Gardeners and fruit growers need a saw for green branches that are too thick for secateurs. They carry it in a pocket or a bucket, use it with one gloved hand among thorns and stubs, and often put it away wet and sticky with sap. We want a folding pruning saw for them, in the middle of the price range.

The saw must shield the fingers of the working hand. When it is folded, no finger may reach the teeth. The blade locks both open and folded, and the thumb of the holding hand frees it. Sawdust and water must run out. The owner must be able to take up play and change the blade with one ordinary screwdriver.

The maker is a garden-tool firm with machining, moulding, presswork, heat treatment, grinding and finishing. It has the usual suppliers of castings, forgings, extrusions, turned parts, springs, rubber, fasteners and labels.

| Item | Target or limit |
|---|---|
| Yearly volume | 100,000 |
| Branch, green wood | up to 100 mm |
| Blade clear of the head when open | at least 200 mm |
| Folded size | at most 310 x 120 x 30 mm |
| Mass | at most 350 g |
| Room for the gloved hand | at least 115 mm long, and 30 mm high at its middle |
| Thumb release | at most 30 N and 6 mm of travel |
| Hard thumb press, no damage | 100 N |
| Pull along the blade | 150 N |
| Force at the tip of the locked blade, in the cutting plane, either way | 40 N |
| Downward load on the hand's shield | 200 N |
| Play at the tip when locked | at most 3 mm |
| Hanging | on a cord of up to 6 mm |

## Design

**Where the blade goes**

In line, 200 mm of blade and 115 mm of hand room make 315 mm before there is any head, and folded the saw may be 310 mm long. So the folded blade has to lie alongside the hand, and the first question is on which side.

The fingers need a bar in front of them. If the blade folds up into the grip, it has to pass through that bar. If it folds down onto the grip's back, it lies where the thumb and its control belong. I let the bar do both jobs: it closes the handle into a D, and a slot in its underside is the sheath. The heights add up to 36 mm of grip, 36 mm of opening and 34 mm of bar and blade, about 106 mm against 120.

The bar cannot be moulded in one with the handle, because it would lie in the path of the slide that hollows the grip from below. The guard is therefore its own piece, a closed ring whose top bar hides in the handle's groove. Two screws hold it, at 58 and 203 mm behind the pivot. With 200 N at 110 mm, the front screw takes 200 x 93/145 = 128 N. On 3.7 mm of cheek and a 3.5 mm screw that is about 10 MPa.

**Teeth for green wood**

The saw cuts on the pull, so the thin blade works in tension. The edge is concave and holds itself on the branch. I choose 52 teeth at 3.6 mm, 187 mm in all. That leaves 87 mm of stroke in a 100 mm branch and still puts nearly three teeth in a 10 mm twig.

The plate needs clearance in the kerf. A thin strip with set teeth would give it, but 1.15 mm at the heel would also thin every contact of the lock. I take 1.5 mm strip, leave the heel and the outer part of the teeth at full thickness, and hollow-grind the plate to about 1.15 mm behind the teeth and 1.25 mm at the back. That clears the kerf by at least 0.12 mm a side without set. Three facets on each tooth are ground at 45 degrees, on alternate faces from tooth to tooth.

**Holding 9.7 Nm inside the head**

The 150 N pull is the easy load: 20 MPa on the blade's 5 mm pivot. The hard one is 40 N at the tip. The tip is 242 mm from the pivot, so the head must hold 9.7 Nm both ways.

Friction will not do it. At a mean radius of 7 mm, two faces and a coefficient of 0.15, the clamp force is 9.7 Nm/(2 x 0.15 x 7 mm) = 4,600 N. Under a 9 mm screw head that puts 107 MPa on a plastic cheek, and no thumb releases it.

So there is a positive stop and a claw. The open blade's back meets its stop 17 mm along from the foot of the pivot's perpendicular, and the force is 9.7/0.017 = 570 N. On a 1.5 mm edge it lands on 2.5 mm², or 230 MPa. A moulded stop at 30 MPa would need 13 mm of edge, but a contact that long cuts the mean arm to about 11.5 mm and raises the force to 840 N. The stop has to be steel.

I put stop, pivot and lock pin in one folded steel channel of 1.5 mm strip, so that the large forces close inside it. Of the tip's load the plastic sees mainly the moment, 9.7 Nm over the 26.4 mm between screw and pin, or 370 N at each. With the 150 N pull added at the screw, 520 N on 5 x 4.9 mm of nylon is 21 MPa.

In the folding direction a claw hooks a notch in the heel. Its arm about the pivot is near 12 mm, so it carries 810 N. The claw's flanks wind about the lever's pin, so this force has little leverage to lift it. They also close toward the tip by 5 degrees a side, which wedges the blade against its stop and takes up play. The wedge holds while friction exceeds tan 5° = 0.087. There is room under the claw for it to sink as things wear. A second notch holds the blade folded, 160 degrees away.

The channel is 3.3 mm wide inside because the 2.5 mm pawl works in it. The 1.5 mm heel would rattle there, so two beads in each flange reach in to 0.05 mm from it.

**The thumb**

The pawl carries a moulded pad behind its pin. The spring has 0.9 mm wire, a 6.1 mm mean diameter and 6 coils, which gives 4.2 N/mm. It is fitted 4 mm short, at 17 N, and 14.5 mm behind the pin. Fifteen degrees of press shorten it by 3.8 mm more, to 33 N. The pad's crest is 18 mm behind the pin, where a thumb feels 33 x 14.5/18 = 27 N. It stands 12 mm high, so it is 21.7 mm from the pin's axis and moves 21.7 x 0.262 = 5.7 mm. The claw lifts 3.9 mm out of a 2.5 mm engagement. The pad's tail then lands on a ledge in the head, before the spring goes solid.

**Materials and making**

The handle and guard are PA6-GF30. In aluminium, at the same sections, they would weigh twice as much, and that alone breaks 350 g. At 100,000 a year moulds with slides pay. The handle parts in the blade's plane, with slides from above and below, so its groove has half a degree of draft. The grip is TPE of 60 Shore A, moulded over the handle and bonded, with pegs through the cheeks. It brings the width to 24 mm.

The blade is blanked from O1 tool steel strip, hardened to 52 HRC, ground and lacquered. The pawl is blanked from C45 and hardened to 48 HRC. The channel is DC01, which is soft enough for its tight bends, and is case hardened afterwards. Its screw and pin holes are made after folding, so that they line up. The pivot screw is cold headed, for a plain shank that no standard screw offers at this length. The spring is coiled from 304 wire, and the badge is die-cut polycarbonate film. The M5 lock nut, the 3 x 16 spring pin and the two 3.5 x 12 guard screws are bought.

**Putting it together**

The grip is moulded over the handle and the pad over the pawl. The guard goes up into the groove and gets its screws from the far side. The channel drops in from above, and the blade slides up between its beads. The nut sits in a hexagon pocket, so one screwdriver sets the drag. Then come the spring, the lever, its pin and the badge.

**Check against the brief**

- Branch of 100 mm: met, with 87 mm of stroke.
- Blade clear of the head: met. It is 221 mm from the nearest point of the nose.
- Folded size: met, 275 x 106 x 24.6 mm over eye and nut ring.
- Mass: met, about 310 g.
- Hand room: met, 127 mm long and 36 mm high at the middle. It narrows to about 22 mm at the front finger, 12 mm behind its front end.
- Thumb release: met at the pad's crest against the spring alone, with 27 N and 5.7 mm. Force and travel both hold between about 16 and 20 mm behind the pin. A crest at the pad's rear end would travel 7 mm, and nearer the pin the force passes 30 N, so a gloved thumb gets a short seat. Freeing a hard-wedged claw comes on top, so the 30 N are not yet shown: with 810 N still on its flank and friction of 0.15, it takes 810 x (0.15 - 0.087) = 51 N more at the claw. How much of that load stays after a cut is to be tested, and the claw's taper set by it.
- Thumb press of 100 N: met, at most about 10 MPa on the ledge.
- Pull of 150 N: met, at the stresses above.
- 40 N at the tip, opening: met at the stop, with 230 MPa on the hardened land. Outside a kerf the thin plate may buckle sideways first, which is to be tested.
- 40 N at the tip, folding: to be tested. In 1.2 mm strip I estimate 1,400 to 1,550 MPa at the open notch's root, which leaves no reserve against first yield. The 1.5 mm strip brings that down to at most 1,550 x 1.2/1.5 = 1,240 MPa; it costs a wider kerf and about 15 g, which the 350 g allow.
- 200 N on the shield: met at the screws. With the load at the hand room's rear end, the rear one takes 200 x 151/145 = 208 N, or about 16 MPa against the 30 MPa taken for a moulded stop. The bar itself is to be tested.
- Play at the tip: estimated at 2 mm, to be tested.
- Cord of 6 mm: met; the eye's hole is 7.2 mm across.
- Teeth out of reach: met at the windows. With their draft they are 3.7 mm wide inside the rounded edge, and the teeth lie 2.7 mm behind that. ISO 13857 asks 2 mm behind a slot of up to 4 mm, but 10 mm behind one of 5 mm, which the guard has no room for. Sawdust leaves more slowly through the narrow ones, and fingers are still to be tested on them.
- One screwdriver: met, as the pocket keeps the nut from turning.
- Locks in both positions: each has its notch, but sap or oil can bring friction down to the 0.087 that the wedge needs. It has to be measured on wet and oiled claws.
- Drainage through windows and open slot, and wear in sap and wet: to be tested. Nothing is sealed.
- Volume: the processes suit it. Price: not costed.

Some weak spots remain. Teeth and plate share one hardness, so the points wear sooner than specially hardened ones. The guard's slot has no funnel and relies on the heel end of the teeth to lead the tip in; if the tip catches in trials, the slot's mouth needs a chamfer. The grip's pegs beside the groove have no heads, and its rubber is thick behind the eye. The channel's pin holes are not ground after hardening, and the spring pin has to take up their movement, so they must be gauged before assembly.

design.py (build123d, millimetres) builds the pieces and their assembly, and ends with product, the parts list, where each made piece names the folder of its shop programs. Its other words: bodies: what moves as one, the first standing still; joins: how the copies of a body hold; joints: a tree, each at 0 in the pose drawn; after: joints that move first; holds_by: the pair that keeps a setting, or hand, or load; lifted: off the floor for this move; stops: copies that meet at the end of a range; springs: their two ends; order: each copy with the way it comes from, and how far; show: about six seconds of the product at work; stands: false if it is held, hung or bolted down; in_place: wound, tied or threaded where it sits; yearly: how many are made in a year; spec: the ratings, loads, sizes and flows of such a product.

FILE: design.py
"""Folding pruning saw with a closed D-handle.

Handle, grip, guard and blade are drawn in the blade's plane (XY) with the pivot at the origin; +Z is the side of the screw's head.
"""

import math
from functools import cache

from build123d import *


# Blade
BLADE_T = 1.5
HEEL_R, HEEL_ARC = 16.5, (55, 247)
PIVOT_HOLE = 5.1
BACK = [(-5.5, -15), (12, -20.9), (55, -30), (115, -34.8), (176, -30.7), (216, -22.2), (242.5, -12.6)]
TOOTH_PITCH, TOOTH_H, TEETH, BEVEL = 3.6, 5.4, 52, 45
TOOTH_LEAN = 0.3  # of a pitch from gullet to point: the steep flank cuts on the pull
TOP_FACET = (0.55, 4.7)  # the third facet falls from the point to this share of a pitch and this height
EDGE_CENTRE, GULLET_R, FIRST_GULLET = (171, 585), 595, -101.45
RICASSO = (28, 9)  # plain edge between teeth and heel
TIP_LAND, TIP_R = -1.8, 1.2  # toothless, it stops the folded blade
WAIST, WAIST_T, BACK_RISE = (45, -7), 1.15, 0.11  # hollow ground from here on: so thin here, and thicker toward the back by degrees a side
HOLLOW_ARC, HOLLOW_RAMP = (-104, -82), 5  # about the edge's centre; the wheel's rim leaves a ramp of so many degrees
TOOTH_LAND, PLUNGE = 3.5, -7.5  # so much of each tooth keeps the strip's thickness, and so does the heel, up to a line at this slant
SWING = 160

# Handle. Rows are x, y and the width over which the edge rolls away; a fourth entry marks a corner.
HEAD_W, HILT_W, SKIN = 18, 24, 2.5
HEAD_SLOPE = 24
HEAD = [(60, 15.8, 4), (48, 10.8, 4), (38.5, 6.6, 4), (28, 2.2, 4), (23, -0.3, 3.5), (19.5, -5, 4), (13.8, -10.5, 4), (7, -13.4, 4), (-0.5, -14.2, 4),
        (-9, -12, 4), (-17, -6.5, 4), (-24, 2, 4), (-27.2, 12, 4, "corner"), (-6, 21.4, 4), (18.5, 31.8, 4), (37, 38.5, 4), (52, 43.3, 4)]
HILT = [(80, 56.2, 10), (110, 64.2, 11), (138, 69.3, 11), (161, 70.7, 11), (184, 68.7, 11), (208, 63.2, 11), (226, 56.5, 10), (239, 50, 8), (244.5, 43, 7),
        (245.7, 35, 7), (243.3, 27, 7), (237, 19.8, 7), (225.5, 13.2, 6), (215, 10, 4.5), (210, 11.2, 3.5), (208.3, 16, 3.5), (208.2, 22.3, 4),
        (205.5, 26.7, 5), (195.5, 29.6, 7), (176, 33, 9), (153, 34.8, 9), (130, 33.1, 9), (105, 28.4, 9), (82, 21.4, 8)]
COLLAR = [(62, 13.7, 6), (53.5, 10.6, 4), (48.5, 10, 3), (45, 14, 3), (43.4, 21, 3), (46.8, 33.5, 3), (52, 44, 4), (58, 48, 6), (66, 51.5, 8)]
SEAM = [(61, 55), (48.5, 21), (57, 5)]  # between collar and grip
EYE, EYE_R, EYE_TIP, EYE_TIP_R = (231.2, 36.5), 7.2, (227.8, 31.2), 4
EYE_PROUD, EYE_RIM, EYE_STEP, EYE_WALL = 0.3, 2.1, 1, 3.6
BADGE, BADGE_L, BADGE_W, BADGE_T, BADGE_SLOPE = (27.6, 18.2), 23, 9, 0.5, 21
SLOT_HALF, SLIDE_DRAFT, DRAFT = 4.7, 0.5, 1.5  # the groove under the handle
WALL = 4  # over the groove
LINER_PLAY, LEAD_IN = 0.05, 0.5  # a side, between the liner and the bosses that hold it
BOSS_D, PIN_BOSS_D = 14.8, 7.6
NOSE_LIP = [(-32, 6.5), (-7.9, 17.3), (-8, 26), (-32, 26)]  # closes the nose's top beside the liner
BUTT_WEB_FROM, BUTT_WEB_T = (225.5, 35.5), 5.5  # behind the eye the core is only a web
RIBS, RIB_T, RIB_GAP = (100, 131, 162, 193), 2.5, 0.2  # across the groove; their ends back the guard's top bar
ROOF_ENDS = [(44.5, 36.3), (222.5, 50.8)]  # of the groove
UNDER_EYE = [(223, 26.5), (230, 26.5), (239.5, 33), (252, 33)]
UNDER_SEAT = [(29.3, 11), (33, 11), (39.7, 14.5), (40, 22), (44.2, 22.5)]  # the wall round the lever's pocket
KEYS = [(70, 33, 5), (90, 40, 5), (118, 48, 5), (152, 53, 5), (185, 50, 5), (213, 42, 5), (231, 47.5, 4)]  # x, y, d: pegs keep the bonded grip from creeping

# Grip
FLUTE_X, FLUTE_PITCH, FLUTE_SLANT, FLUTE_W, FLUTE_L, FLUTE_DEPTH = 59.4, 9.2, 25, 4.2, 27, 0.9
FLARE, FLARE_FROM = 25, 10.2  # the flutes' walls open toward the grip's crown
FLUTE_TOPS = [41, 45.5, 49, 52, 54, 55.5, 56.5, 56.5, 56.5, 55.5, 54.5, 53, 51.5, 49.5, 47, 44]
NOTCHES, NOTCH_X, NOTCH_PITCH, NOTCH_R, NOTCH_DEPTH = 6, 81.5, 28.2, 2.2, 0.8  # across the grip's back

# Guard. Rows are x, y and the corner's radius.
GUARD = [(37, 6, 1.4), (46, -2.2, 24), (144, -20.2, 660), (247.5, -13.4, 11), (247.9, 27, 20), (245.7, 32.8, 1.5), (239.8, 32.8, 2), (230.3, 26.2, 2), (218, 26.2, 8),
         (211, 32, 8), (148, 47.5, 200), (62, 20.5, 20), (40.3, 15, 1.5), (40, 8, 0.5)]  # its top lies in the handle's groove
HAND_HOLE = [(80.5, 21.8, 2), (148, 42.7, 195), (209, 27.8, 7), (209, -1.4, 13), (150, -2.2, 700), (83.5, 4.2, 16)]
REAR_HOLE = [(213.5, 0.6, 1.8), (216, 4.6, 1.5), (224, 5.4, 30), (241, 12.5, 3.3), (241, 2, 4)]
WINDOWS, WINDOW_L, WINDOW_W = [((72.4, 1.6), -9.4), ((219, -6.4), 2.5)], 41, 3.5
GUARD_EDGE = 1.1
GUARD_PLAY = 0.15  # a side, in the handle's groove
LUGS, LUG_PAD, LUG_PILOT = [(58, 24), (203, 36.5)], 5.6, 2.8  # the guard's screws go in from the far side
LUG = [(-5, -7, 0), (5, -7, 0), (4, 4.2, 2.5), (-4, 4.2, 2.5)]
LUG_SEAT, LUG_WELL, LUG_SLOT = 8.2, 7.4, (4.8, 4)  # their seats, wells and slots in the far cheek
MARKS, MARK_D = [(98, -3.8), (193.5, -8.8)], 3.6  # ejector marks
GROOVE_W, TOOTH_GAP, GROOVE_END = 3, 0.8, 244.5
CORE_OUTS = [[(44, 0), (44.5, 13), (53, 15.5), (56, 19), (61, 19), (64, 18), (77.5, 21.5), (79.5, 12), (83.5, 5), (90, 1), (90.5, -5)],
             [(200, -8), (200.5, -3.5), (206, -0.5), (209.3, 4.5), (209.8, -8)]]
BUTT_POCKET = [(208.3, 45), (208.8, 30.5), (211.7, 25), (212.2, 1.2), (238, 2.6), (241, 1), (243.7, 1), (244.2, 45)]  # drains into the rear hole

# Lever, drawn along the head's slope with the pin at the origin
PIN, PIN_D = (14, 22.4), 3
PIN_L, PIN_HOLE = 16, 3.1  # ISO 8752: the liner's holes close it to its nominal size on both sides of the pawl
PRESS = 15  # degrees
PAD = [(-18, 4.3, 0.8), (-18, 7.2, 1), (-3.5, 7.2, 40), (9, 8.2, 20), (18.6, 12.4, 3), (26.6, 5.8, 5), (26, -1, 1), (7, -1, 1.5), (3.2, 4.3, 2)]
PAD_W = 9
PAWL = [(-15.9, 6.1, 1.3), (10, 6.1, 10), (18.4, 9.8, 2), (24.6, 4.7, 2), (24.8, 0.5, 2), (7.5, 0.5, 2), (3.5, -5, 3.5), (-3.5, -5, 3.5)]
PAWL_T, PAWL_KEY = 2.5, (18, 4.6)
CLAW_R, CLAW_TAPER = (13.3, 16.2), 5  # the flanks wind about the pin and close toward the tip by a self-locking angle
CLAW_RISE, CLAW_DROP = 12, (15.5, 10.5)  # degrees that they reach up and down
CLAW_ROOT, CLAW_TIP = 1.6, 0.5  # radii
NOTCH_PLAY, NOTCH_SPARE = 0.3, 6.5  # on the idle flank, and degrees under the claw: room for the wedge to take up play and wear
NOTCH_ROOT, NOTCH_LIP = 1, 0.4  # radii
SPRING_AT, SPRING_D, SPRING_WIRE, SPRING_L, SPRING_FREE, SPRING_COILS = (14.5, -1), 7, 0.9, 13, 17, 6
PEG_D, PEG_H = 5.1, 2.5

# Liner, drawn like the lever: a steel channel that carries pivot and pin, and whose web stops the open blade
LINER_TOP, LINER_ENDS = 7.6, (-41.6, -19)
LINER_T, LINER_GAP, LINER_BEND = 1.5, 3.3, 0.75
WEB_FRONT, STOP_W = -32, 1.8  # the open blade's back lies on a land under the web's front edge
RELIEF_W, RELIEF_DEPTH = 1.6, 3.1  # at the end of the bends
FLANGE = [(-19, 3, 0.75), (7.5, 4.1, 3.8), (-12.8, -25.3, 4), (-31.7, -25.3, 4)]  # its top edge stops the lever when the blade is out
BEAD_L, BEAD_W, BEAD_PITCH, HEEL_PLAY = 16, 2, 13, 0.05  # two beads in each flange bear on the heel

# Pivot: M5 screw with a slotted cross recess No. 2, in an ISO 7040 nut
SCREW_D, SCREW_L, PLAIN_L, THREAD_PITCH = 5, 18, 10.5, 0.8  # the plain shank spans the liner and enters the far cheek
SCREW_HEAD_D, COUNTERBORE = 9, 10.4
SCREW_HEAD_H, SCREW_SEAT = 3.3, 5.7
CROSS_SPAN, CROSS_ARM, CROSS_DEPTH, DRIVE_W, DRIVE_DEPTH = 4.6, 1.1, 2.2, 1, 1.8  # the recess has straight walls
NUT_AF, NUT_H, NUT_HEX_H, NUT_SEAT = 8, 6.2, 4.7, 5.6
NUT_RING_H = 3.3  # a ring on the far cheek hides the nut and the screw's tip

# Guard's screws: 3.5 x 12, thread-forming
ST_D, ST_L, ST_POINT, ST_HEAD_D, ST_HEAD_H = 3.5, 12, 2.8, 6.6, 2.9

FAR = 100  # beyond any piece
LEVER = Pos(PIN) * Rot(Z=HEAD_SLOPE)
PRESSED = LEVER * Rot(Z=-PRESS)
SPRING_FOOT = LEVER * Pos(SPRING_AT[0], SPRING_AT[1] - SPRING_L) * Rot(X=-90)
GROOVE_WALL, POCKET_WALL = (Plane(Pos(Z=SLOT_HALF) * Rot(X=way * SLIDE_DRAFT)) for way in (-1, 1))
GUARD_FACE = GROOVE_WALL.offset(-GUARD_PLAY)
LINER_HALF, BEND_START, BEAD_H = LINER_GAP / 2 + LINER_T, LINER_TOP - LINER_T - LINER_BEND, (LINER_GAP - BLADE_T) / 2 - HEEL_PLAY
LINER_PIVOT = LEVER.inverse().position
WAIST_FACE = Pos(*WAIST, WAIST_T / 2) * Rot(X=-BACK_RISE)
POSE = Pos(0, 0, 34.8) * Rot(X=90)


def polar(r, angle, centre=(0, 0)):
    return Vector(centre) + Vector(r, 0).rotate(Axis.Z, angle)


def at(place, x, y):
    return (place * Pos(x, y)).position


def rounded(rows):
    """A face from rows of x, y and corner radius."""
    with BuildSketch(mode=Mode.PRIVATE) as sketch:
        with BuildLine():
            FilletPolyline([r[:2] for r in rows], radius=[r[2] for r in rows], close=True)
        make_face()
    face = sketch.face()
    return face if face.normal_at().Z > 0 else -face


def inset(rows, depth, roll=0):
    """Clockwise rows moved inward by depth and by that share of their roll."""
    points, moved = [Vector(r[:2]) for r in rows], []
    for k, (p, row) in enumerate(zip(points, rows)):
        a, b = (p - points[k - 1]).normalized(), (points[(k + 1) % len(rows)] - p).normalized()
        way = (a + b).normalized().rotate(Axis.Z, -90) / (a.dot((a + b).normalized()) if row[3:] else 1)
        q = p + way * (depth + roll * row[2])
        moved.append((q.X, q.Y, *row[2:]))
    return moved


def pillow(rows, width, fullness, depth=0):
    """The upper half of a body whose edge rolls from its outline over to a flat top. Fullness: 2 an ellipse, 4 nearly square."""
    corner = next((k for k, r in enumerate(rows) if r[3:]), None)
    rows = rows[corner:] + rows[:corner] if corner else rows
    knots = [0]
    for a, b in zip(rows, rows[1:] + rows[:1]):
        knots.append(knots[-1] + math.dist(a[:2], b[:2]))
    levels = []
    for angle in range(0, 91, 10):
        c, s = math.cos(math.radians(angle)), math.sin(math.radians(angle))
        reach = (c**fullness + s**fullness) ** (-1 / fullness)
        z = (width / 2 - depth) * s * reach
        points = [(*r[:2], z) for r in inset(rows, depth + z * math.tan(math.radians(DRAFT)), 1 - c * reach)]
        closed = points if corner is None else points + points[:1]
        levels.append(Wire([Edge.make_spline(closed, periodic=corner is None, parameters=knots)]))
    return Solid.make_loft(levels)


def slab(face, wall):
    """What a slide leaves: the face, as thick as from the middle plane to its drafted wall."""
    return Solid.extrude(face, (0, 0, HILT_W)).split(wall, keep=Keep.BOTTOM)


def drafted(face, height, angle):
    """A prism that narrows upward by the angle, or widens if it is negative."""
    prism = Solid.extrude(face, (0, 0, height))
    return prism.draft(prism.faces().filter_by(Plane.XY, reverse=True), Plane.XY, angle)


def polygon(points):
    return Face(Wire.make_polygon(points))


def claw(plays=(0, 0), deeper=0, radius=CLAW_TIP):
    """The pawl's claw, or with play on its inner or outer flank a notch."""
    taper = math.tan(math.radians(CLAW_TAPER))
    with BuildSketch(mode=Mode.PRIVATE) as sketch:
        with BuildLine():
            flanks = [ThreePointArc([polar(r + side * (play - r * math.radians(a) * taper), 180 + a) for a in (-CLAW_RISE, drop / 2, drop + deeper)])
                      for r, drop, side, play in zip(CLAW_R, CLAW_DROP, (-1, 1), plays)]
            for end in (0, 1):
                Line(flanks[0] @ end, flanks[1] @ end)
        make_face()
        fillet(sketch.vertices().sort_by(Axis.Y)[:2], radius)
    return sketch.face()


def tooth_point(k, height=0):
    return polar(GULLET_R - height, FIRST_GULLET + math.degrees(k * TOOTH_PITCH / GULLET_R), EDGE_CENTRE)


def tip_land():
    """Where the land behind the last tooth begins."""
    return Vector(tooth_point(TEETH).X + 0.8, TIP_LAND)


def teeth():
    """Gullet, point, end of the top facet and next gullet of each tooth."""
    return [(tooth_point(k), tooth_point(k + TOOTH_LEAN, TOOTH_H), tooth_point(k + TOP_FACET[0], TOP_FACET[1]), tooth_point(k + 1)) for k in range(TEETH)]


@cache
def blade_outline():
    with BuildSketch() as outline:
        with BuildLine():
            straight = Line(BACK[:2])
            Spline(BACK[1:], tangents=[straight % 1, polar(1, 22)])
            edge = [p for tooth in teeth() for p in tooth[:3]] + [tooth_point(TEETH)]
            tip = [tip_land(), (BACK[-1][0] + 0.5, TIP_LAND), BACK[-1]]
            heel = CenterArc((0, 0), HEEL_R, HEEL_ARC[0], HEEL_ARC[1] - HEEL_ARC[0])
            Line(heel @ 1, BACK[0])
            Polyline(heel @ 0, RICASSO, tooth_point(-1, TOOTH_H * 0.8), *edge, *tip)
        make_face()
        fillet(outline.vertices().sort_by(Axis.X)[-2:], TIP_R)
        for turn, plays in ((0, (NOTCH_PLAY, 0)), (SWING, (0, NOTCH_PLAY))):  # each notch wedges the blade against its stop
            add(Rot(Z=turn) * LEVER * claw(plays, NOTCH_SPARE, NOTCH_ROOT), mode=Mode.SUBTRACT)
        lips = [v for v in outline.vertices() if abs(Vector(v).length - HEEL_R) < 1 and v.X < HEEL_R / 2]
        fillet(lips, NOTCH_LIP)
        Circle(PIVOT_HOLE / 2, mode=Mode.SUBTRACT)
    return outline.face()


def facets():
    """Both ends of each cutting edge, the steel on its left, and the face on which it is ground: 1 or -1 from tooth to tooth."""
    return [(a, b, (-1) ** k) for k, tooth in enumerate(teeth()) for b, a in zip(tooth, tooth[1:])]


def hollow():
    """What is ground off one face, so that the plate clears the kerf of the teeth."""
    start = Plane(Pos(EDGE_CENTRE) * Rot(Z=HOLLOW_ARC[0]) * Pos(GULLET_R - TOOTH_H + TOOTH_LAND, 0, BLADE_T / 2) * Rot(X=90))
    top, foot = polar(TOOTH_LAND, 180 - HOLLOW_RAMP), polar(TOOTH_LAND, -HOLLOW_RAMP)
    section = polygon([top, foot, (FAR, foot.Y), (FAR, top.Y)])
    ring = Solid.revolve(start * section, HOLLOW_ARC[1] - HOLLOW_ARC[0], Axis(EDGE_CENTRE, (0, 0, 1)))
    return ring.split(Plane(WAIST_FACE)).split(Plane(WAIST_FACE * Rot(Z=PLUNGE) * Rot(Y=HOLLOW_RAMP)))


def make_blade():
    land = BLADE_T / math.tan(math.radians(BEVEL))
    with BuildPart() as blade:
        extrude(blade_outline(), BLADE_T / 2, both=True)
        wedges = []
        for a, b, side in facets():
            left, z = (b - a).normalized().rotate(Axis.Z, 90), Vector(0, 0, side * BLADE_T)
            wedges.append(Solid.extrude(polygon([a - z / 2, a + z / 2 + left * land, a + z / 2]), b - a))
        add(wedges, mode=Mode.SUBTRACT)
        add([hollow(), hollow().mirror(Plane.XY)], mode=Mode.SUBTRACT)
    return blade.part


def flange():
    """One side of the liner, below its bend; ahead of the web it runs on to the nose's tip."""
    foot, prong = LINER_TOP - RELIEF_DEPTH, WEB_FRONT - RELIEF_W
    return rounded([(LINER_ENDS[1], BEND_START, 0), *FLANGE, (LINER_ENDS[0], LINER_TOP, 0.75), (prong, LINER_TOP, 0.75),
                    (prong, foot, 0.75), (WEB_FRONT, foot, 0.75), (WEB_FRONT, BEND_START, 0)])


def beads():
    return [LINER_PIVOT + (0, side * BEAD_PITCH / 2) for side in (-1, 1)]


def open_back():
    """The straight of the open blade's back, in the liner's coordinates."""
    return [at(LEVER.inverse() * Rot(Z=-SWING), *p) for p in BACK[:2]]


def make_liner():
    with BuildPart() as liner:
        extrude(Pos(Z=LINER_GAP / 2) * flange(), LINER_T)
        for z, mode in ((LINER_GAP / 2, Mode.ADD), (LINER_HALF, Mode.SUBTRACT)):
            with BuildSketch(Plane.XY.offset(z)), Locations(beads()):
                SlotOverall(BEAD_L + 2 * BEAD_H, BEAD_W + 2 * BEAD_H)
            extrude(amount=-BEAD_H, taper=45, mode=mode)
        for centre, d in ((LINER_PIVOT, PIVOT_HOLE), ((0, 0), PIN_D)):
            with Locations(centre):
                Hole(d / 2)
        mirror(about=Plane.XY)
        with BuildSketch(Plane.YZ.offset(WEB_FRONT)):
            RectangleRounded(2 * LINER_TOP, 2 * LINER_HALF, LINER_BEND + LINER_T)
            RectangleRounded(2 * (LINER_TOP - LINER_T), LINER_GAP, LINER_BEND, mode=Mode.SUBTRACT)
            split(bisect_by=Plane.YZ.offset(BEND_START))
        extrude(amount=LINER_ENDS[1] - WEB_FRONT)
        extrude(polygon([*open_back(), LINER_PIVOT]), STOP_W / 2, both=True, mode=Mode.SUBTRACT)
    return liner.part


@cache
def core():
    """Head and the grip's core, one body."""
    rows = [(x, y, 0.75 * roll) for x, y, roll in inset(HILT + COLLAR, SKIN)[: len(HILT)]]
    relief = Pos(*BUTT_WEB_FROM, BUTT_WEB_T / 2) * drafted(polygon([(0, 0), (30, 0), (30, 30), (0, 30)]), HEAD_W, -DRAFT)
    return pillow(HEAD + rows, HEAD_W, 4) - relief


@cache
def hilt(depth=0):
    """The outside of collar and grip."""
    return pillow(HILT + COLLAR, HILT_W, 2.5, depth)


def ahead_of_seam():
    return Solid.extrude_taper(polygon([(0, SEAM[-1][1]), *SEAM[::-1], (0, SEAM[0][1])]), (0, 0, HILT_W), DRAFT)


def teardrop(depth=0):
    with BuildSketch(mode=Mode.PRIVATE) as sketch:
        r, tip_r = EYE_R - depth, EYE_TIP_R - depth
        axis = Vector(EYE_TIP) - Vector(EYE)
        heading, spread = math.degrees(math.atan2(axis.Y, axis.X)), math.degrees(math.acos((r - tip_r) / axis.length))
        with BuildLine():
            top = CenterArc(EYE, r, heading + spread, 360 - 2 * spread)
            tip = CenterArc(EYE_TIP, tip_r, heading - spread, 2 * spread)
            Line(top @ 1, tip @ 0)
            Line(tip @ 1, top @ 0)
        make_face()
    return sketch.face()


def eye_boss():
    return Solid.extrude_taper(teardrop(-0.1), (0, 0, HILT_W / 2 + EYE_PROUD), 0.6)


def pocket_floor():
    """Through the middle of both bosses, then over the spring's seat and the ledge that stops the pressed pad."""
    seat = [at(LEVER, SPRING_AT[0] + side * (SPRING_D / 2 + 0.8), SPRING_AT[1] - SPRING_L) for side in (-1, 1)]
    ledge = [at(PRESSED, x, SPRING_AT[1]) for x in (23.5, 27)]
    middles = [Vector(centre) + (side * d / 2, 0) for centre, d in (((0, 0), BOSS_D + 0.2), (PIN, PIN_BOSS_D + 0.2)) for side in (-1, 1)]
    return [*middles, *seat, *ledge]


@cache
def lever_pocket():
    """Open to the top"""
    floor = pocket_floor()
    outline = polygon([*floor, (floor[-1].X + 1.3, FAR), (floor[0].X - 1.3, FAR)])
    return slab(outline, POCKET_WALL)


def cross_ribs():
    """"""
    seat = Pos(Y=RIB_GAP) * rounded(GUARD)
    ribs = [polygon([(x - RIB_T / 2, 20), (x + RIB_T / 2, 20), (x + RIB_T / 2 + 0.6, 70), (x - RIB_T / 2 - 0.6, 70)]) for x in RIBS]
    return [(rib - seat).faces().sort_by(Axis.Y)[-1] for rib in ribs]

@cache
def handle_groove():
    """Open to the underside"""
    front, *shut_off = pocket_floor()[:5]
    mouth = [(UNDER_EYE[-1][0] + 2, -FAR), (NOSE_LIP[-1][0] - 3, -FAR), NOSE_LIP[-1], (front.X + 0.5, NOSE_LIP[-1][1])]
    roof = [ROOF_ENDS[0], *(r[:2] for r in inset(HILT + COLLAR, SKIN + WALL)[:6]), ROOF_ENDS[1]]
    with BuildSketch() as outline:
        with BuildLine():
            Spline(roof)
            Polyline(roof[-1], *UNDER_EYE, *mouth, front + (0.5, 0), *shut_off, *UNDER_SEAT, roof[0])
        make_face()
        add(cross_ribs(), mode=Mode.SUBTRACT)
    return slab(outline.face(), GROOVE_WALL)


def key_pegs():
    return [Solid.make_cone(d / 2 - 0.15, d / 2 + 0.15, HEAD_W / 2 + 1, Plane(origin=(x, y))) for x, y, d in KEYS]

def bosses():
    """Inside the cheek: they hold the liner at the pivot, at the lever's pin and along the nose"""
    with BuildPart() as pads:
        with BuildSketch(Plane.XY.offset(LINER_HALF + LINER_PLAY)):
            Circle(BOSS_D / 2)
            with Locations(PIN):
                Circle(PIN_BOSS_D / 2)
            Polygon(NOSE_LIP, align=None)
        extrude(amount=SLOT_HALF)
        chamfer(pads.edges().group_by(Axis.Z)[0].filter_by(GeomType.CIRCLE), LEAD_IN)
    return pads.solids()


def nut_ring():
    """"""
    return Solid.make_cone(BOSS_D / 2 + 2, BOSS_D / 2 - 0.5, NUT_RING_H + 0.2, Plane(origin=(0, 0, 0.2 - HEAD_W / 2), z_dir=(0, 0, -1)))


def screw_wells():
    """Through the grip and into the far cheek"""
    return [Solid.make_cone(LUG_WELL / 2, LUG_WELL / 2 + 0.2, HILT_W / 3, Plane(origin=(*lug, -LUG_SEAT), z_dir=(0, 0, -1))) for lug in LUGS]


@cache
def make_handle():
    with BuildPart() as handle:
        add(core())
        add(hilt() & ahead_of_seam())
        add([handle_groove() - bosses(), lever_pocket() - bosses(), *key_pegs()], mode=Mode.SUBTRACT)
        add(eye_boss())
        extrude(teardrop(EYE_WALL), HILT_W, taper=-0.5, mode=Mode.SUBTRACT)
        extrude(Pos(Z=HILT_W / 2 + EYE_PROUD) * teardrop(EYE_RIM), -EYE_STEP, taper=25, mode=Mode.SUBTRACT)
        mirror(about=Plane.XY)
        add(nut_ring())
        add(screw_wells(), mode=Mode.SUBTRACT)
        with BuildSketch(), Locations(LUGS):
            SlotOverall(*LUG_SLOT)
        extrude(amount=-LUG_SEAT, mode=Mode.SUBTRACT)
        with Locations(SPRING_FOOT):
            Cone(PEG_D / 2, PEG_D / 2 - PEG_H * math.tan(math.radians(HEAD_SLOPE + 3)), PEG_H, align=(Align.CENTER, Align.CENTER, Align.MIN))
        Hole(PIVOT_HOLE / 2, HEAD_W)
        with BuildSketch(Plane.XY.offset(SCREW_SEAT)):
            Circle(COUNTERBORE / 2)
        extrude(amount=HEAD_W / 2, taper=-DRAFT, mode=Mode.SUBTRACT)
        with BuildSketch(Plane.XY.offset(-NUT_SEAT)):  # nut pocket
            RegularPolygon(NUT_AF / 2 + 0.08, 6, major_radius=False)
        extrude(amount=-HEAD_W / 2, taper=-0.6, mode=Mode.SUBTRACT)
        for side in (Plane.XY, -Plane.XY):
            with Locations(Plane(origin=Vector(PIN) + side.z_dir * HEAD_W / 2, z_dir=side.z_dir)):
                CounterSinkHole(PIN_D / 2, PIN_D / 2 + 0.4, HEAD_W / 2)
        with BuildSketch(Plane.XY.offset(HEAD_W / 2)), Locations(BADGE):
            SlotOverall(BADGE_L + 0.6, BADGE_W + 0.6, rotation=BADGE_SLOPE)
        extrude(amount=-BADGE_T, mode=Mode.SUBTRACT)
    return handle.part


def cross_notch(x):
    """A round groove over the grip's back, which runs out on its side."""
    path = []
    for z, depth in ((0.01, NOTCH_DEPTH), (3, NOTCH_DEPTH), (6, NOTCH_DEPTH), (8.5, NOTCH_DEPTH), (10.3, NOTCH_DEPTH), (11.5, -0.6)):
        point, normal = hilt().find_intersection_points(Axis((x, FAR, z), (0, -1, 0)))[0]
        path.append(point + normal * (NOTCH_R - depth))
    path = Edge.make_spline([path[0] - (0, 0, 2), *path])
    return Solid.sweep(Face(Wire.make_circle(NOTCH_R, Plane(path @ 0, z_dir=path % 0))), path)


@cache
def fluted_hilt():
    with BuildSketch() as flutes:
        for k, y in enumerate(FLUTE_TOPS):
            top = Vector(FLUTE_X + k * FLUTE_PITCH + y * math.tan(math.radians(FLUTE_SLANT)), y)
            SlotCenterPoint(polar(FLUTE_L / 2, 270 - FLUTE_SLANT, top), top, FLUTE_W)
    with BuildPart() as body:
        add(hilt())
        extrude(flutes.sketch, FLARE_FROM, mode=Mode.SUBTRACT)
        add([Pos(Z=FLARE_FROM) * drafted(flute, 2, -FLARE) for flute in flutes.faces()], mode=Mode.SUBTRACT)
        add(hilt(FLUTE_DEPTH))
        add([cross_notch(NOTCH_X + k * NOTCH_PITCH) for k in range(NOTCHES)], mode=Mode.SUBTRACT)
    return body.part


@cache
def make_grip():
    with BuildPart() as grip:
        add(fluted_hilt())
        add([ahead_of_seam(), core()], mode=Mode.SUBTRACT)
        add(key_pegs())
        add([handle_groove(), eye_boss()], mode=Mode.SUBTRACT)
        mirror(about=Plane.XY)
        add(screw_wells(), mode=Mode.SUBTRACT)
    return grip.part


@cache
def blade_groove():
    """"""
    roof = [tooth_point(k, TOOTH_H + TOOTH_GAP) for k in (-6, TEETH / 2, TEETH - 0.1)]
    with BuildSketch() as outline:
        with BuildLine():
            ThreePointArc(roof)
            Polyline(roof[-1], tip_land(), (GROOVE_END, TIP_LAND), (GROOVE_END + 1.5, -FAR), (roof[0].X - 1.5, -FAR), roof[0])
        make_face()
        for points in CORE_OUTS:
            Polygon(points[::-1], align=None)
    return slab(outline.face(), GROOVE_WALL.offset(GROOVE_W / 2 - SLOT_HALF))


def butt_pocket():
    return slab(polygon(BUTT_POCKET), POCKET_WALL.offset(GROOVE_W / 2 - SLOT_HALF + 0.2))


@cache
def make_guard():
    height = SLOT_HALF + 0.3
    with BuildPart() as plate:
        with BuildSketch() as outline:
            add(rounded(GUARD))
            with Locations(LUGS):
                add(rounded(LUG))
        add(drafted(outline.face(), height, DRAFT))
        with BuildSketch() as holes:
            add([rounded(HAND_HOLE), rounded(REAR_HOLE)])
            for centre, slope in WINDOWS:
                with Locations(centre):
                    SlotOverall(WINDOW_L, WINDOW_W, rotation=slope)
        add([drafted(hole, height, -DRAFT) for hole in holes.faces()], mode=Mode.SUBTRACT)
        fillet(plate.faces().sort_by(Axis.Z)[-1].edges(), GUARD_EDGE)
        with Locations(Pos(Z=height)), Locations(MARKS):
            Cylinder(MARK_D / 2, 0.3, mode=Mode.SUBTRACT)
    with BuildPart() as guard:
        add(GUARD_FACE * Pos(Z=-height) * plate.part)  # its faces lean as the walls of the handle's groove do
        split(bisect_by=Plane.XY)
        add([blade_groove(), butt_pocket()], mode=Mode.SUBTRACT)
        mirror(about=Plane.XY)
        with BuildSketch(mode=Mode.PRIVATE) as pads, Locations(LUGS):  # on the far side, they keep the screwed guard in the middle
            Circle(LUG_PAD / 2)
        add([slab(pad, GROOVE_WALL).mirror(Plane.XY) for pad in pads.faces()])
        with Locations(LUGS):
            Hole(LUG_PILOT / 2)
    return guard.part


@cache
def pawl_outline():
    with BuildSketch() as outline:
        add(claw())
        outer, inner = outline.vertices().sort_by(Axis.Y)[-2:].sort_by(Axis.X)
        add(rounded([(inner.X, inner.Y, 0), (outer.X, outer.Y, 0), *PAWL]))
        fillet(outline.vertices().sort_by_distance(inner)[0], CLAW_ROOT)
    return outline.face()


def make_pawl():
    with BuildPart() as pawl:
        extrude(pawl_outline(), PAWL_T / 2, both=True)
        with Locations((0, 0), PAWL_KEY):
            Hole(PIN_HOLE / 2)
    return pawl.part


def make_thumb_pad():
    with BuildPart() as pad:
        add(drafted(rounded(PAD), PAD_W / 2, 1))
        fillet(pad.faces().sort_by(Axis.Z)[-1].edges(), 0.7)
        mirror(about=Plane.XY)
        with Locations(Pos(SPRING_AT) * Rot(X=90) * Pos(Z=-0.2)):  # spring peg
            Cone(PEG_D / 2, PEG_D / 2 - 0.3, PEG_H + 0.2, align=(Align.CENTER, Align.CENTER, Align.MIN))
        add(make_pawl(), mode=Mode.SUBTRACT)
    return pad.part


def make_spring():  # the room that the fitted coil takes
    with BuildPart() as spring:
        with BuildSketch():
            Circle(SPRING_D / 2)
            Circle(SPRING_D / 2 - SPRING_WIRE, mode=Mode.SUBTRACT)
        extrude(amount=SPRING_L)
    return spring.part


def make_lever_pin():  # ISO 8752 spring pin, drawn as fitted: free, it is 3.3 to 3.5 across
    with BuildPart() as pin:
        Cylinder(PIN_D / 2, PIN_L)
        chamfer(pin.edges().filter_by(GeomType.CIRCLE), 0.25)
        Hole(PIN_D / 2 - 0.6)
        Box(PIN_D, 0.3, PIN_L, align=(Align.MIN, Align.CENTER, Align.CENTER), mode=Mode.SUBTRACT)
    return pin.part


def screw_section():
    with BuildSketch(mode=Mode.PRIVATE) as section:
        r, head_r = SCREW_D / 2, SCREW_HEAD_D / 2
        with BuildLine():
            Polyline((0, SCREW_HEAD_H), (0, -SCREW_L), (r - 0.5, -SCREW_L), (r, 0.5 - SCREW_L), (r, 0), (head_r, 0), (head_r, 1.6))
            TangentArc((0, SCREW_HEAD_H), (head_r, 1.6), tangent=(1, 0))
        make_face()
    return section.face()


def cross_recess():
    with BuildSketch(mode=Mode.PRIVATE) as cross:
        Rectangle(CROSS_SPAN, CROSS_ARM)
        Rectangle(CROSS_ARM, CROSS_SPAN)
        Rectangle(2.1, 2.1, rotation=45)
    return cross.face()


def make_pivot_screw():
    with BuildPart() as screw:
        revolve(Plane.XZ * screw_section(), Axis.Z)
        extrude(Pos(Z=SCREW_HEAD_H) * cross_recess(), -CROSS_DEPTH, mode=Mode.SUBTRACT)
        with Locations((0, 0, SCREW_HEAD_H)):
            Box(2 * SCREW_HEAD_D, DRIVE_W, 2 * DRIVE_DEPTH, mode=Mode.SUBTRACT)
    return screw.part


def make_lock_nut():
    with BuildPart() as nut:
        with BuildSketch():
            RegularPolygon(NUT_AF / 2, 6, major_radius=False)
        extrude(amount=NUT_HEX_H)
        Cylinder(NUT_AF / 2 - 0.25, NUT_H, align=(Align.CENTER, Align.CENTER, Align.MIN))
        fillet(nut.edges().sort_by(Axis.Z)[-1], 0.6)
        Hole(SCREW_D / 2)
    return nut.part


def make_guard_screw():
    with BuildPart() as screw:
        with BuildSketch(Plane.XZ):
            with BuildLine():
                r, head_r = ST_D / 2, ST_HEAD_D / 2
                Polyline((0, ST_HEAD_H), (0, -ST_L), (r / 5, -ST_L), (r, ST_POINT - ST_L), (r, 0), (head_r, 0), (head_r, 1.7))
                TangentArc((0, ST_HEAD_H), (head_r, 1.7), tangent=(1, 0))
            make_face()
        revolve(axis=Axis.Z)
        extrude(Pos(Z=ST_HEAD_H) * cross_recess().scale(0.8), -CROSS_DEPTH * 0.8, mode=Mode.SUBTRACT)
    return screw.part


def make_badge():  # a plain oval plate
    with BuildPart() as badge:
        with BuildSketch():
            SlotOverall(BADGE_L, BADGE_W)
        extrude(amount=BADGE_T)
    return badge.part


if __name__ == "__main__":
    guard_screw = make_guard_screw()
    assembly = Compound(children=[
        POSE * make_handle(),  # Handle-1
        POSE * make_grip(),  # Grip-1
        POSE * make_guard(),  # Guard-1
        *[POSE * Pos(*lug, -LUG_SEAT) * Rot(X=180) * guard_screw for lug in LUGS],  # Guard screw
        POSE * LEVER * make_liner(),  # Liner-1
        POSE * make_blade(),  # Blade-1
        POSE * LEVER * make_pawl(),  # Pawl-1
        POSE * LEVER * make_thumb_pad(),  # Thumb pad-1
        POSE * SPRING_FOOT * make_spring(),  # Lever spring-1
        POSE * LEVER * make_lever_pin(),  # Lever pin-1
        POSE * Pos(Z=SCREW_SEAT) * Rot(Z=-15) * make_pivot_screw(),  # Pivot screw-1
        POSE * Pos(Z=-NUT_SEAT) * Rot(X=180) * make_lock_nut(),  # Lock nut-1
        POSE * Pos(*BADGE, HEAD_W / 2 - BADGE_T) * Rot(Z=BADGE_SLOPE) * make_badge(),  # Badge-1
    ])


def placed(place):
    return list((POSE * place).position)


GREEN = "#6cbe3f plastic"
DOWN, NEAR, AWAY = [0, 0, -1], [0, -1, 0], [0, 1, 0]
OFF_HEAD = list(Plane(POSE * SPRING_FOOT).z_dir)
product = {
    "name": "Folding pruning saw",
    "yearly": 100000,
    "pieces": {
        "Handle": {"folder": "handle", "material": "PA6-GF30", "finish": GREEN},
        "Grip": {"folder": "grip", "material": "TPE", "finish": "#333338 rubber"},  # a grade that bonds to nylon
        "Guard": {"folder": "guard", "material": "PA6-GF30", "finish": GREEN},
        "Guard screw": {"bought": "TAPPING 3.5x12"},
        "Liner": {"folder": "liner", "material": "steel DC01", "finish": "blackened steel"},
        "Blade": {"folder": "blade", "material": "tool steel O1", "finish": "brushed steel"},
        "Pawl": {"folder": "pawl", "material": "steel C45", "finish": "zinc steel"},
        "Thumb pad": {"folder": "thumb_pad", "material": "PA6-GF30", "finish": "#2b2826 plastic"},
        "Lever spring": {"folder": "lever_spring", "material": "stainless steel 304", "finish": "stainless steel"},
        "Lever pin": {"bought": "spring pin ISO 8752 3x16, martensitic stainless", "material": "stainless steel 420", "finish": "stainless steel", "grams": 0.6},
        "Pivot screw": {"folder": "pivot_screw", "material": "bolt steel 23MnB4", "finish": "zinc steel",
                        "threads": [{"male": True, "d": SCREW_D, "pitch": THREAD_PITCH, "from": [0, 0, -PLAIN_L], "to": [0, 0, -SCREW_L]}]},
        "Lock nut": {"bought": "ISO7040 M5"},
        "Badge": {"folder": "badge", "material": "PC", "finish": "#222428 plastic"},
    },
    "bodies": {"handle": ["Handle-1"], "blade": ["Blade-1"], "lever": ["Pawl-1", "Thumb pad-1"]},
    "joins": [["Grip-1", "Handle-1", "overmould"], ["Thumb pad-1", "Pawl-1", "overmould"],
              ["Lever pin-1", "Liner-1", "press"], ["Lever pin-1", "Handle-1", "press"],  # by the slotted pin's own spring
              ["Badge-1", "Handle-1", "glue"]],  # self-adhesive film
    "joints": [
        {"name": "lever", "type": "hinge", "on": "handle", "moves": "lever", "at": placed(LEVER), "axis": AWAY, "range": [0, PRESS]},
        # The lever is pressed only to start the swing. The pawl locks both ends; between them the claw rides the rim and the liner's beads drag
        {"name": "fold", "type": "hinge", "on": "handle", "moves": "blade", "at": placed(Pos()), "axis": AWAY, "range": [0, SWING],
         "after": {"lever": PRESS}, "holds_by": ["Pawl-1", "Blade-1"], "lifted": True},
    ],
    "stops": [{"joint": "lever", "at": 0, "between": ["Pawl-1", "Blade-1"]}, {"joint": "lever", "at": PRESS, "between": ["Thumb pad-1", "Handle-1"]},
              {"joint": "fold", "at": 0, "between": ["Blade-1", "Guard-1"]}, {"joint": "fold", "at": SWING, "between": ["Blade-1", "Liner-1"]}],
    "springs": [{"copy": "Lever spring-1", "from": ["handle", placed(SPRING_FOOT)], "to": ["lever", placed(LEVER * Pos(SPRING_AT))]}],
    "order": [
        {"put": ["Handle-1"]},
        {"put": ["Grip-1"], "in_place": "poured"},  # injection moulded over the handle
        {"put": ["Guard-1"], "from": DOWN, "travel": 50},
        {"put": ["Guard screw-1", "Guard screw-2"], "from": AWAY, "travel": 20},
        {"put": ["Liner-1"], "from": OFF_HEAD, "travel": 45},
        {"put": ["Blade-1"], "from": DOWN, "travel": 50},
        {"put": ["Lock nut-1"], "from": AWAY, "travel": 15},
        {"put": ["Pivot screw-1"], "from": NEAR, "travel": 25},
        {"put": ["Lever spring-1"], "from": OFF_HEAD, "travel": 30},
        {"group": "lever", "steps": [{"put": ["Pawl-1"]}, {"put": ["Thumb pad-1"], "from": OFF_HEAD, "travel": 30}]},
        {"put": ["@lever"], "from": OFF_HEAD, "travel": 30},
        {"put": ["Lever pin-1"], "from": NEAR, "travel": 25},
        {"put": ["Badge-1"], "from": NEAR, "travel": 10},
    ],
    "show": [{"move": {"lever": PRESS}, "seconds": 0.5}, {"move": {"fold": SWING}, "seconds": 1.8}, {"move": {"lever": 0}, "seconds": 0.8},
             {"move": {"lever": PRESS}, "seconds": 0.8}, {"move": {"fold": 0}, "seconds": 1.6}, {"move": {"lever": 0}, "seconds": 0.5}],
    "stands": False,
    "spec": {"size": [275, None, 105], "grams": 310, "use": "held, outdoor",
             "loads": [{"on": "Blade-1", "newtons": 150, "way": [1, 0, 0], "at": placed(Pos(120, -15))},
                       {"on": "Guard-1", "newtons": 200, "way": DOWN, "at": placed(Pos(110, 0))},
                       {"joint": "fold", "newtons": 40}, {"joint": "lever", "newtons": 100}]},
}
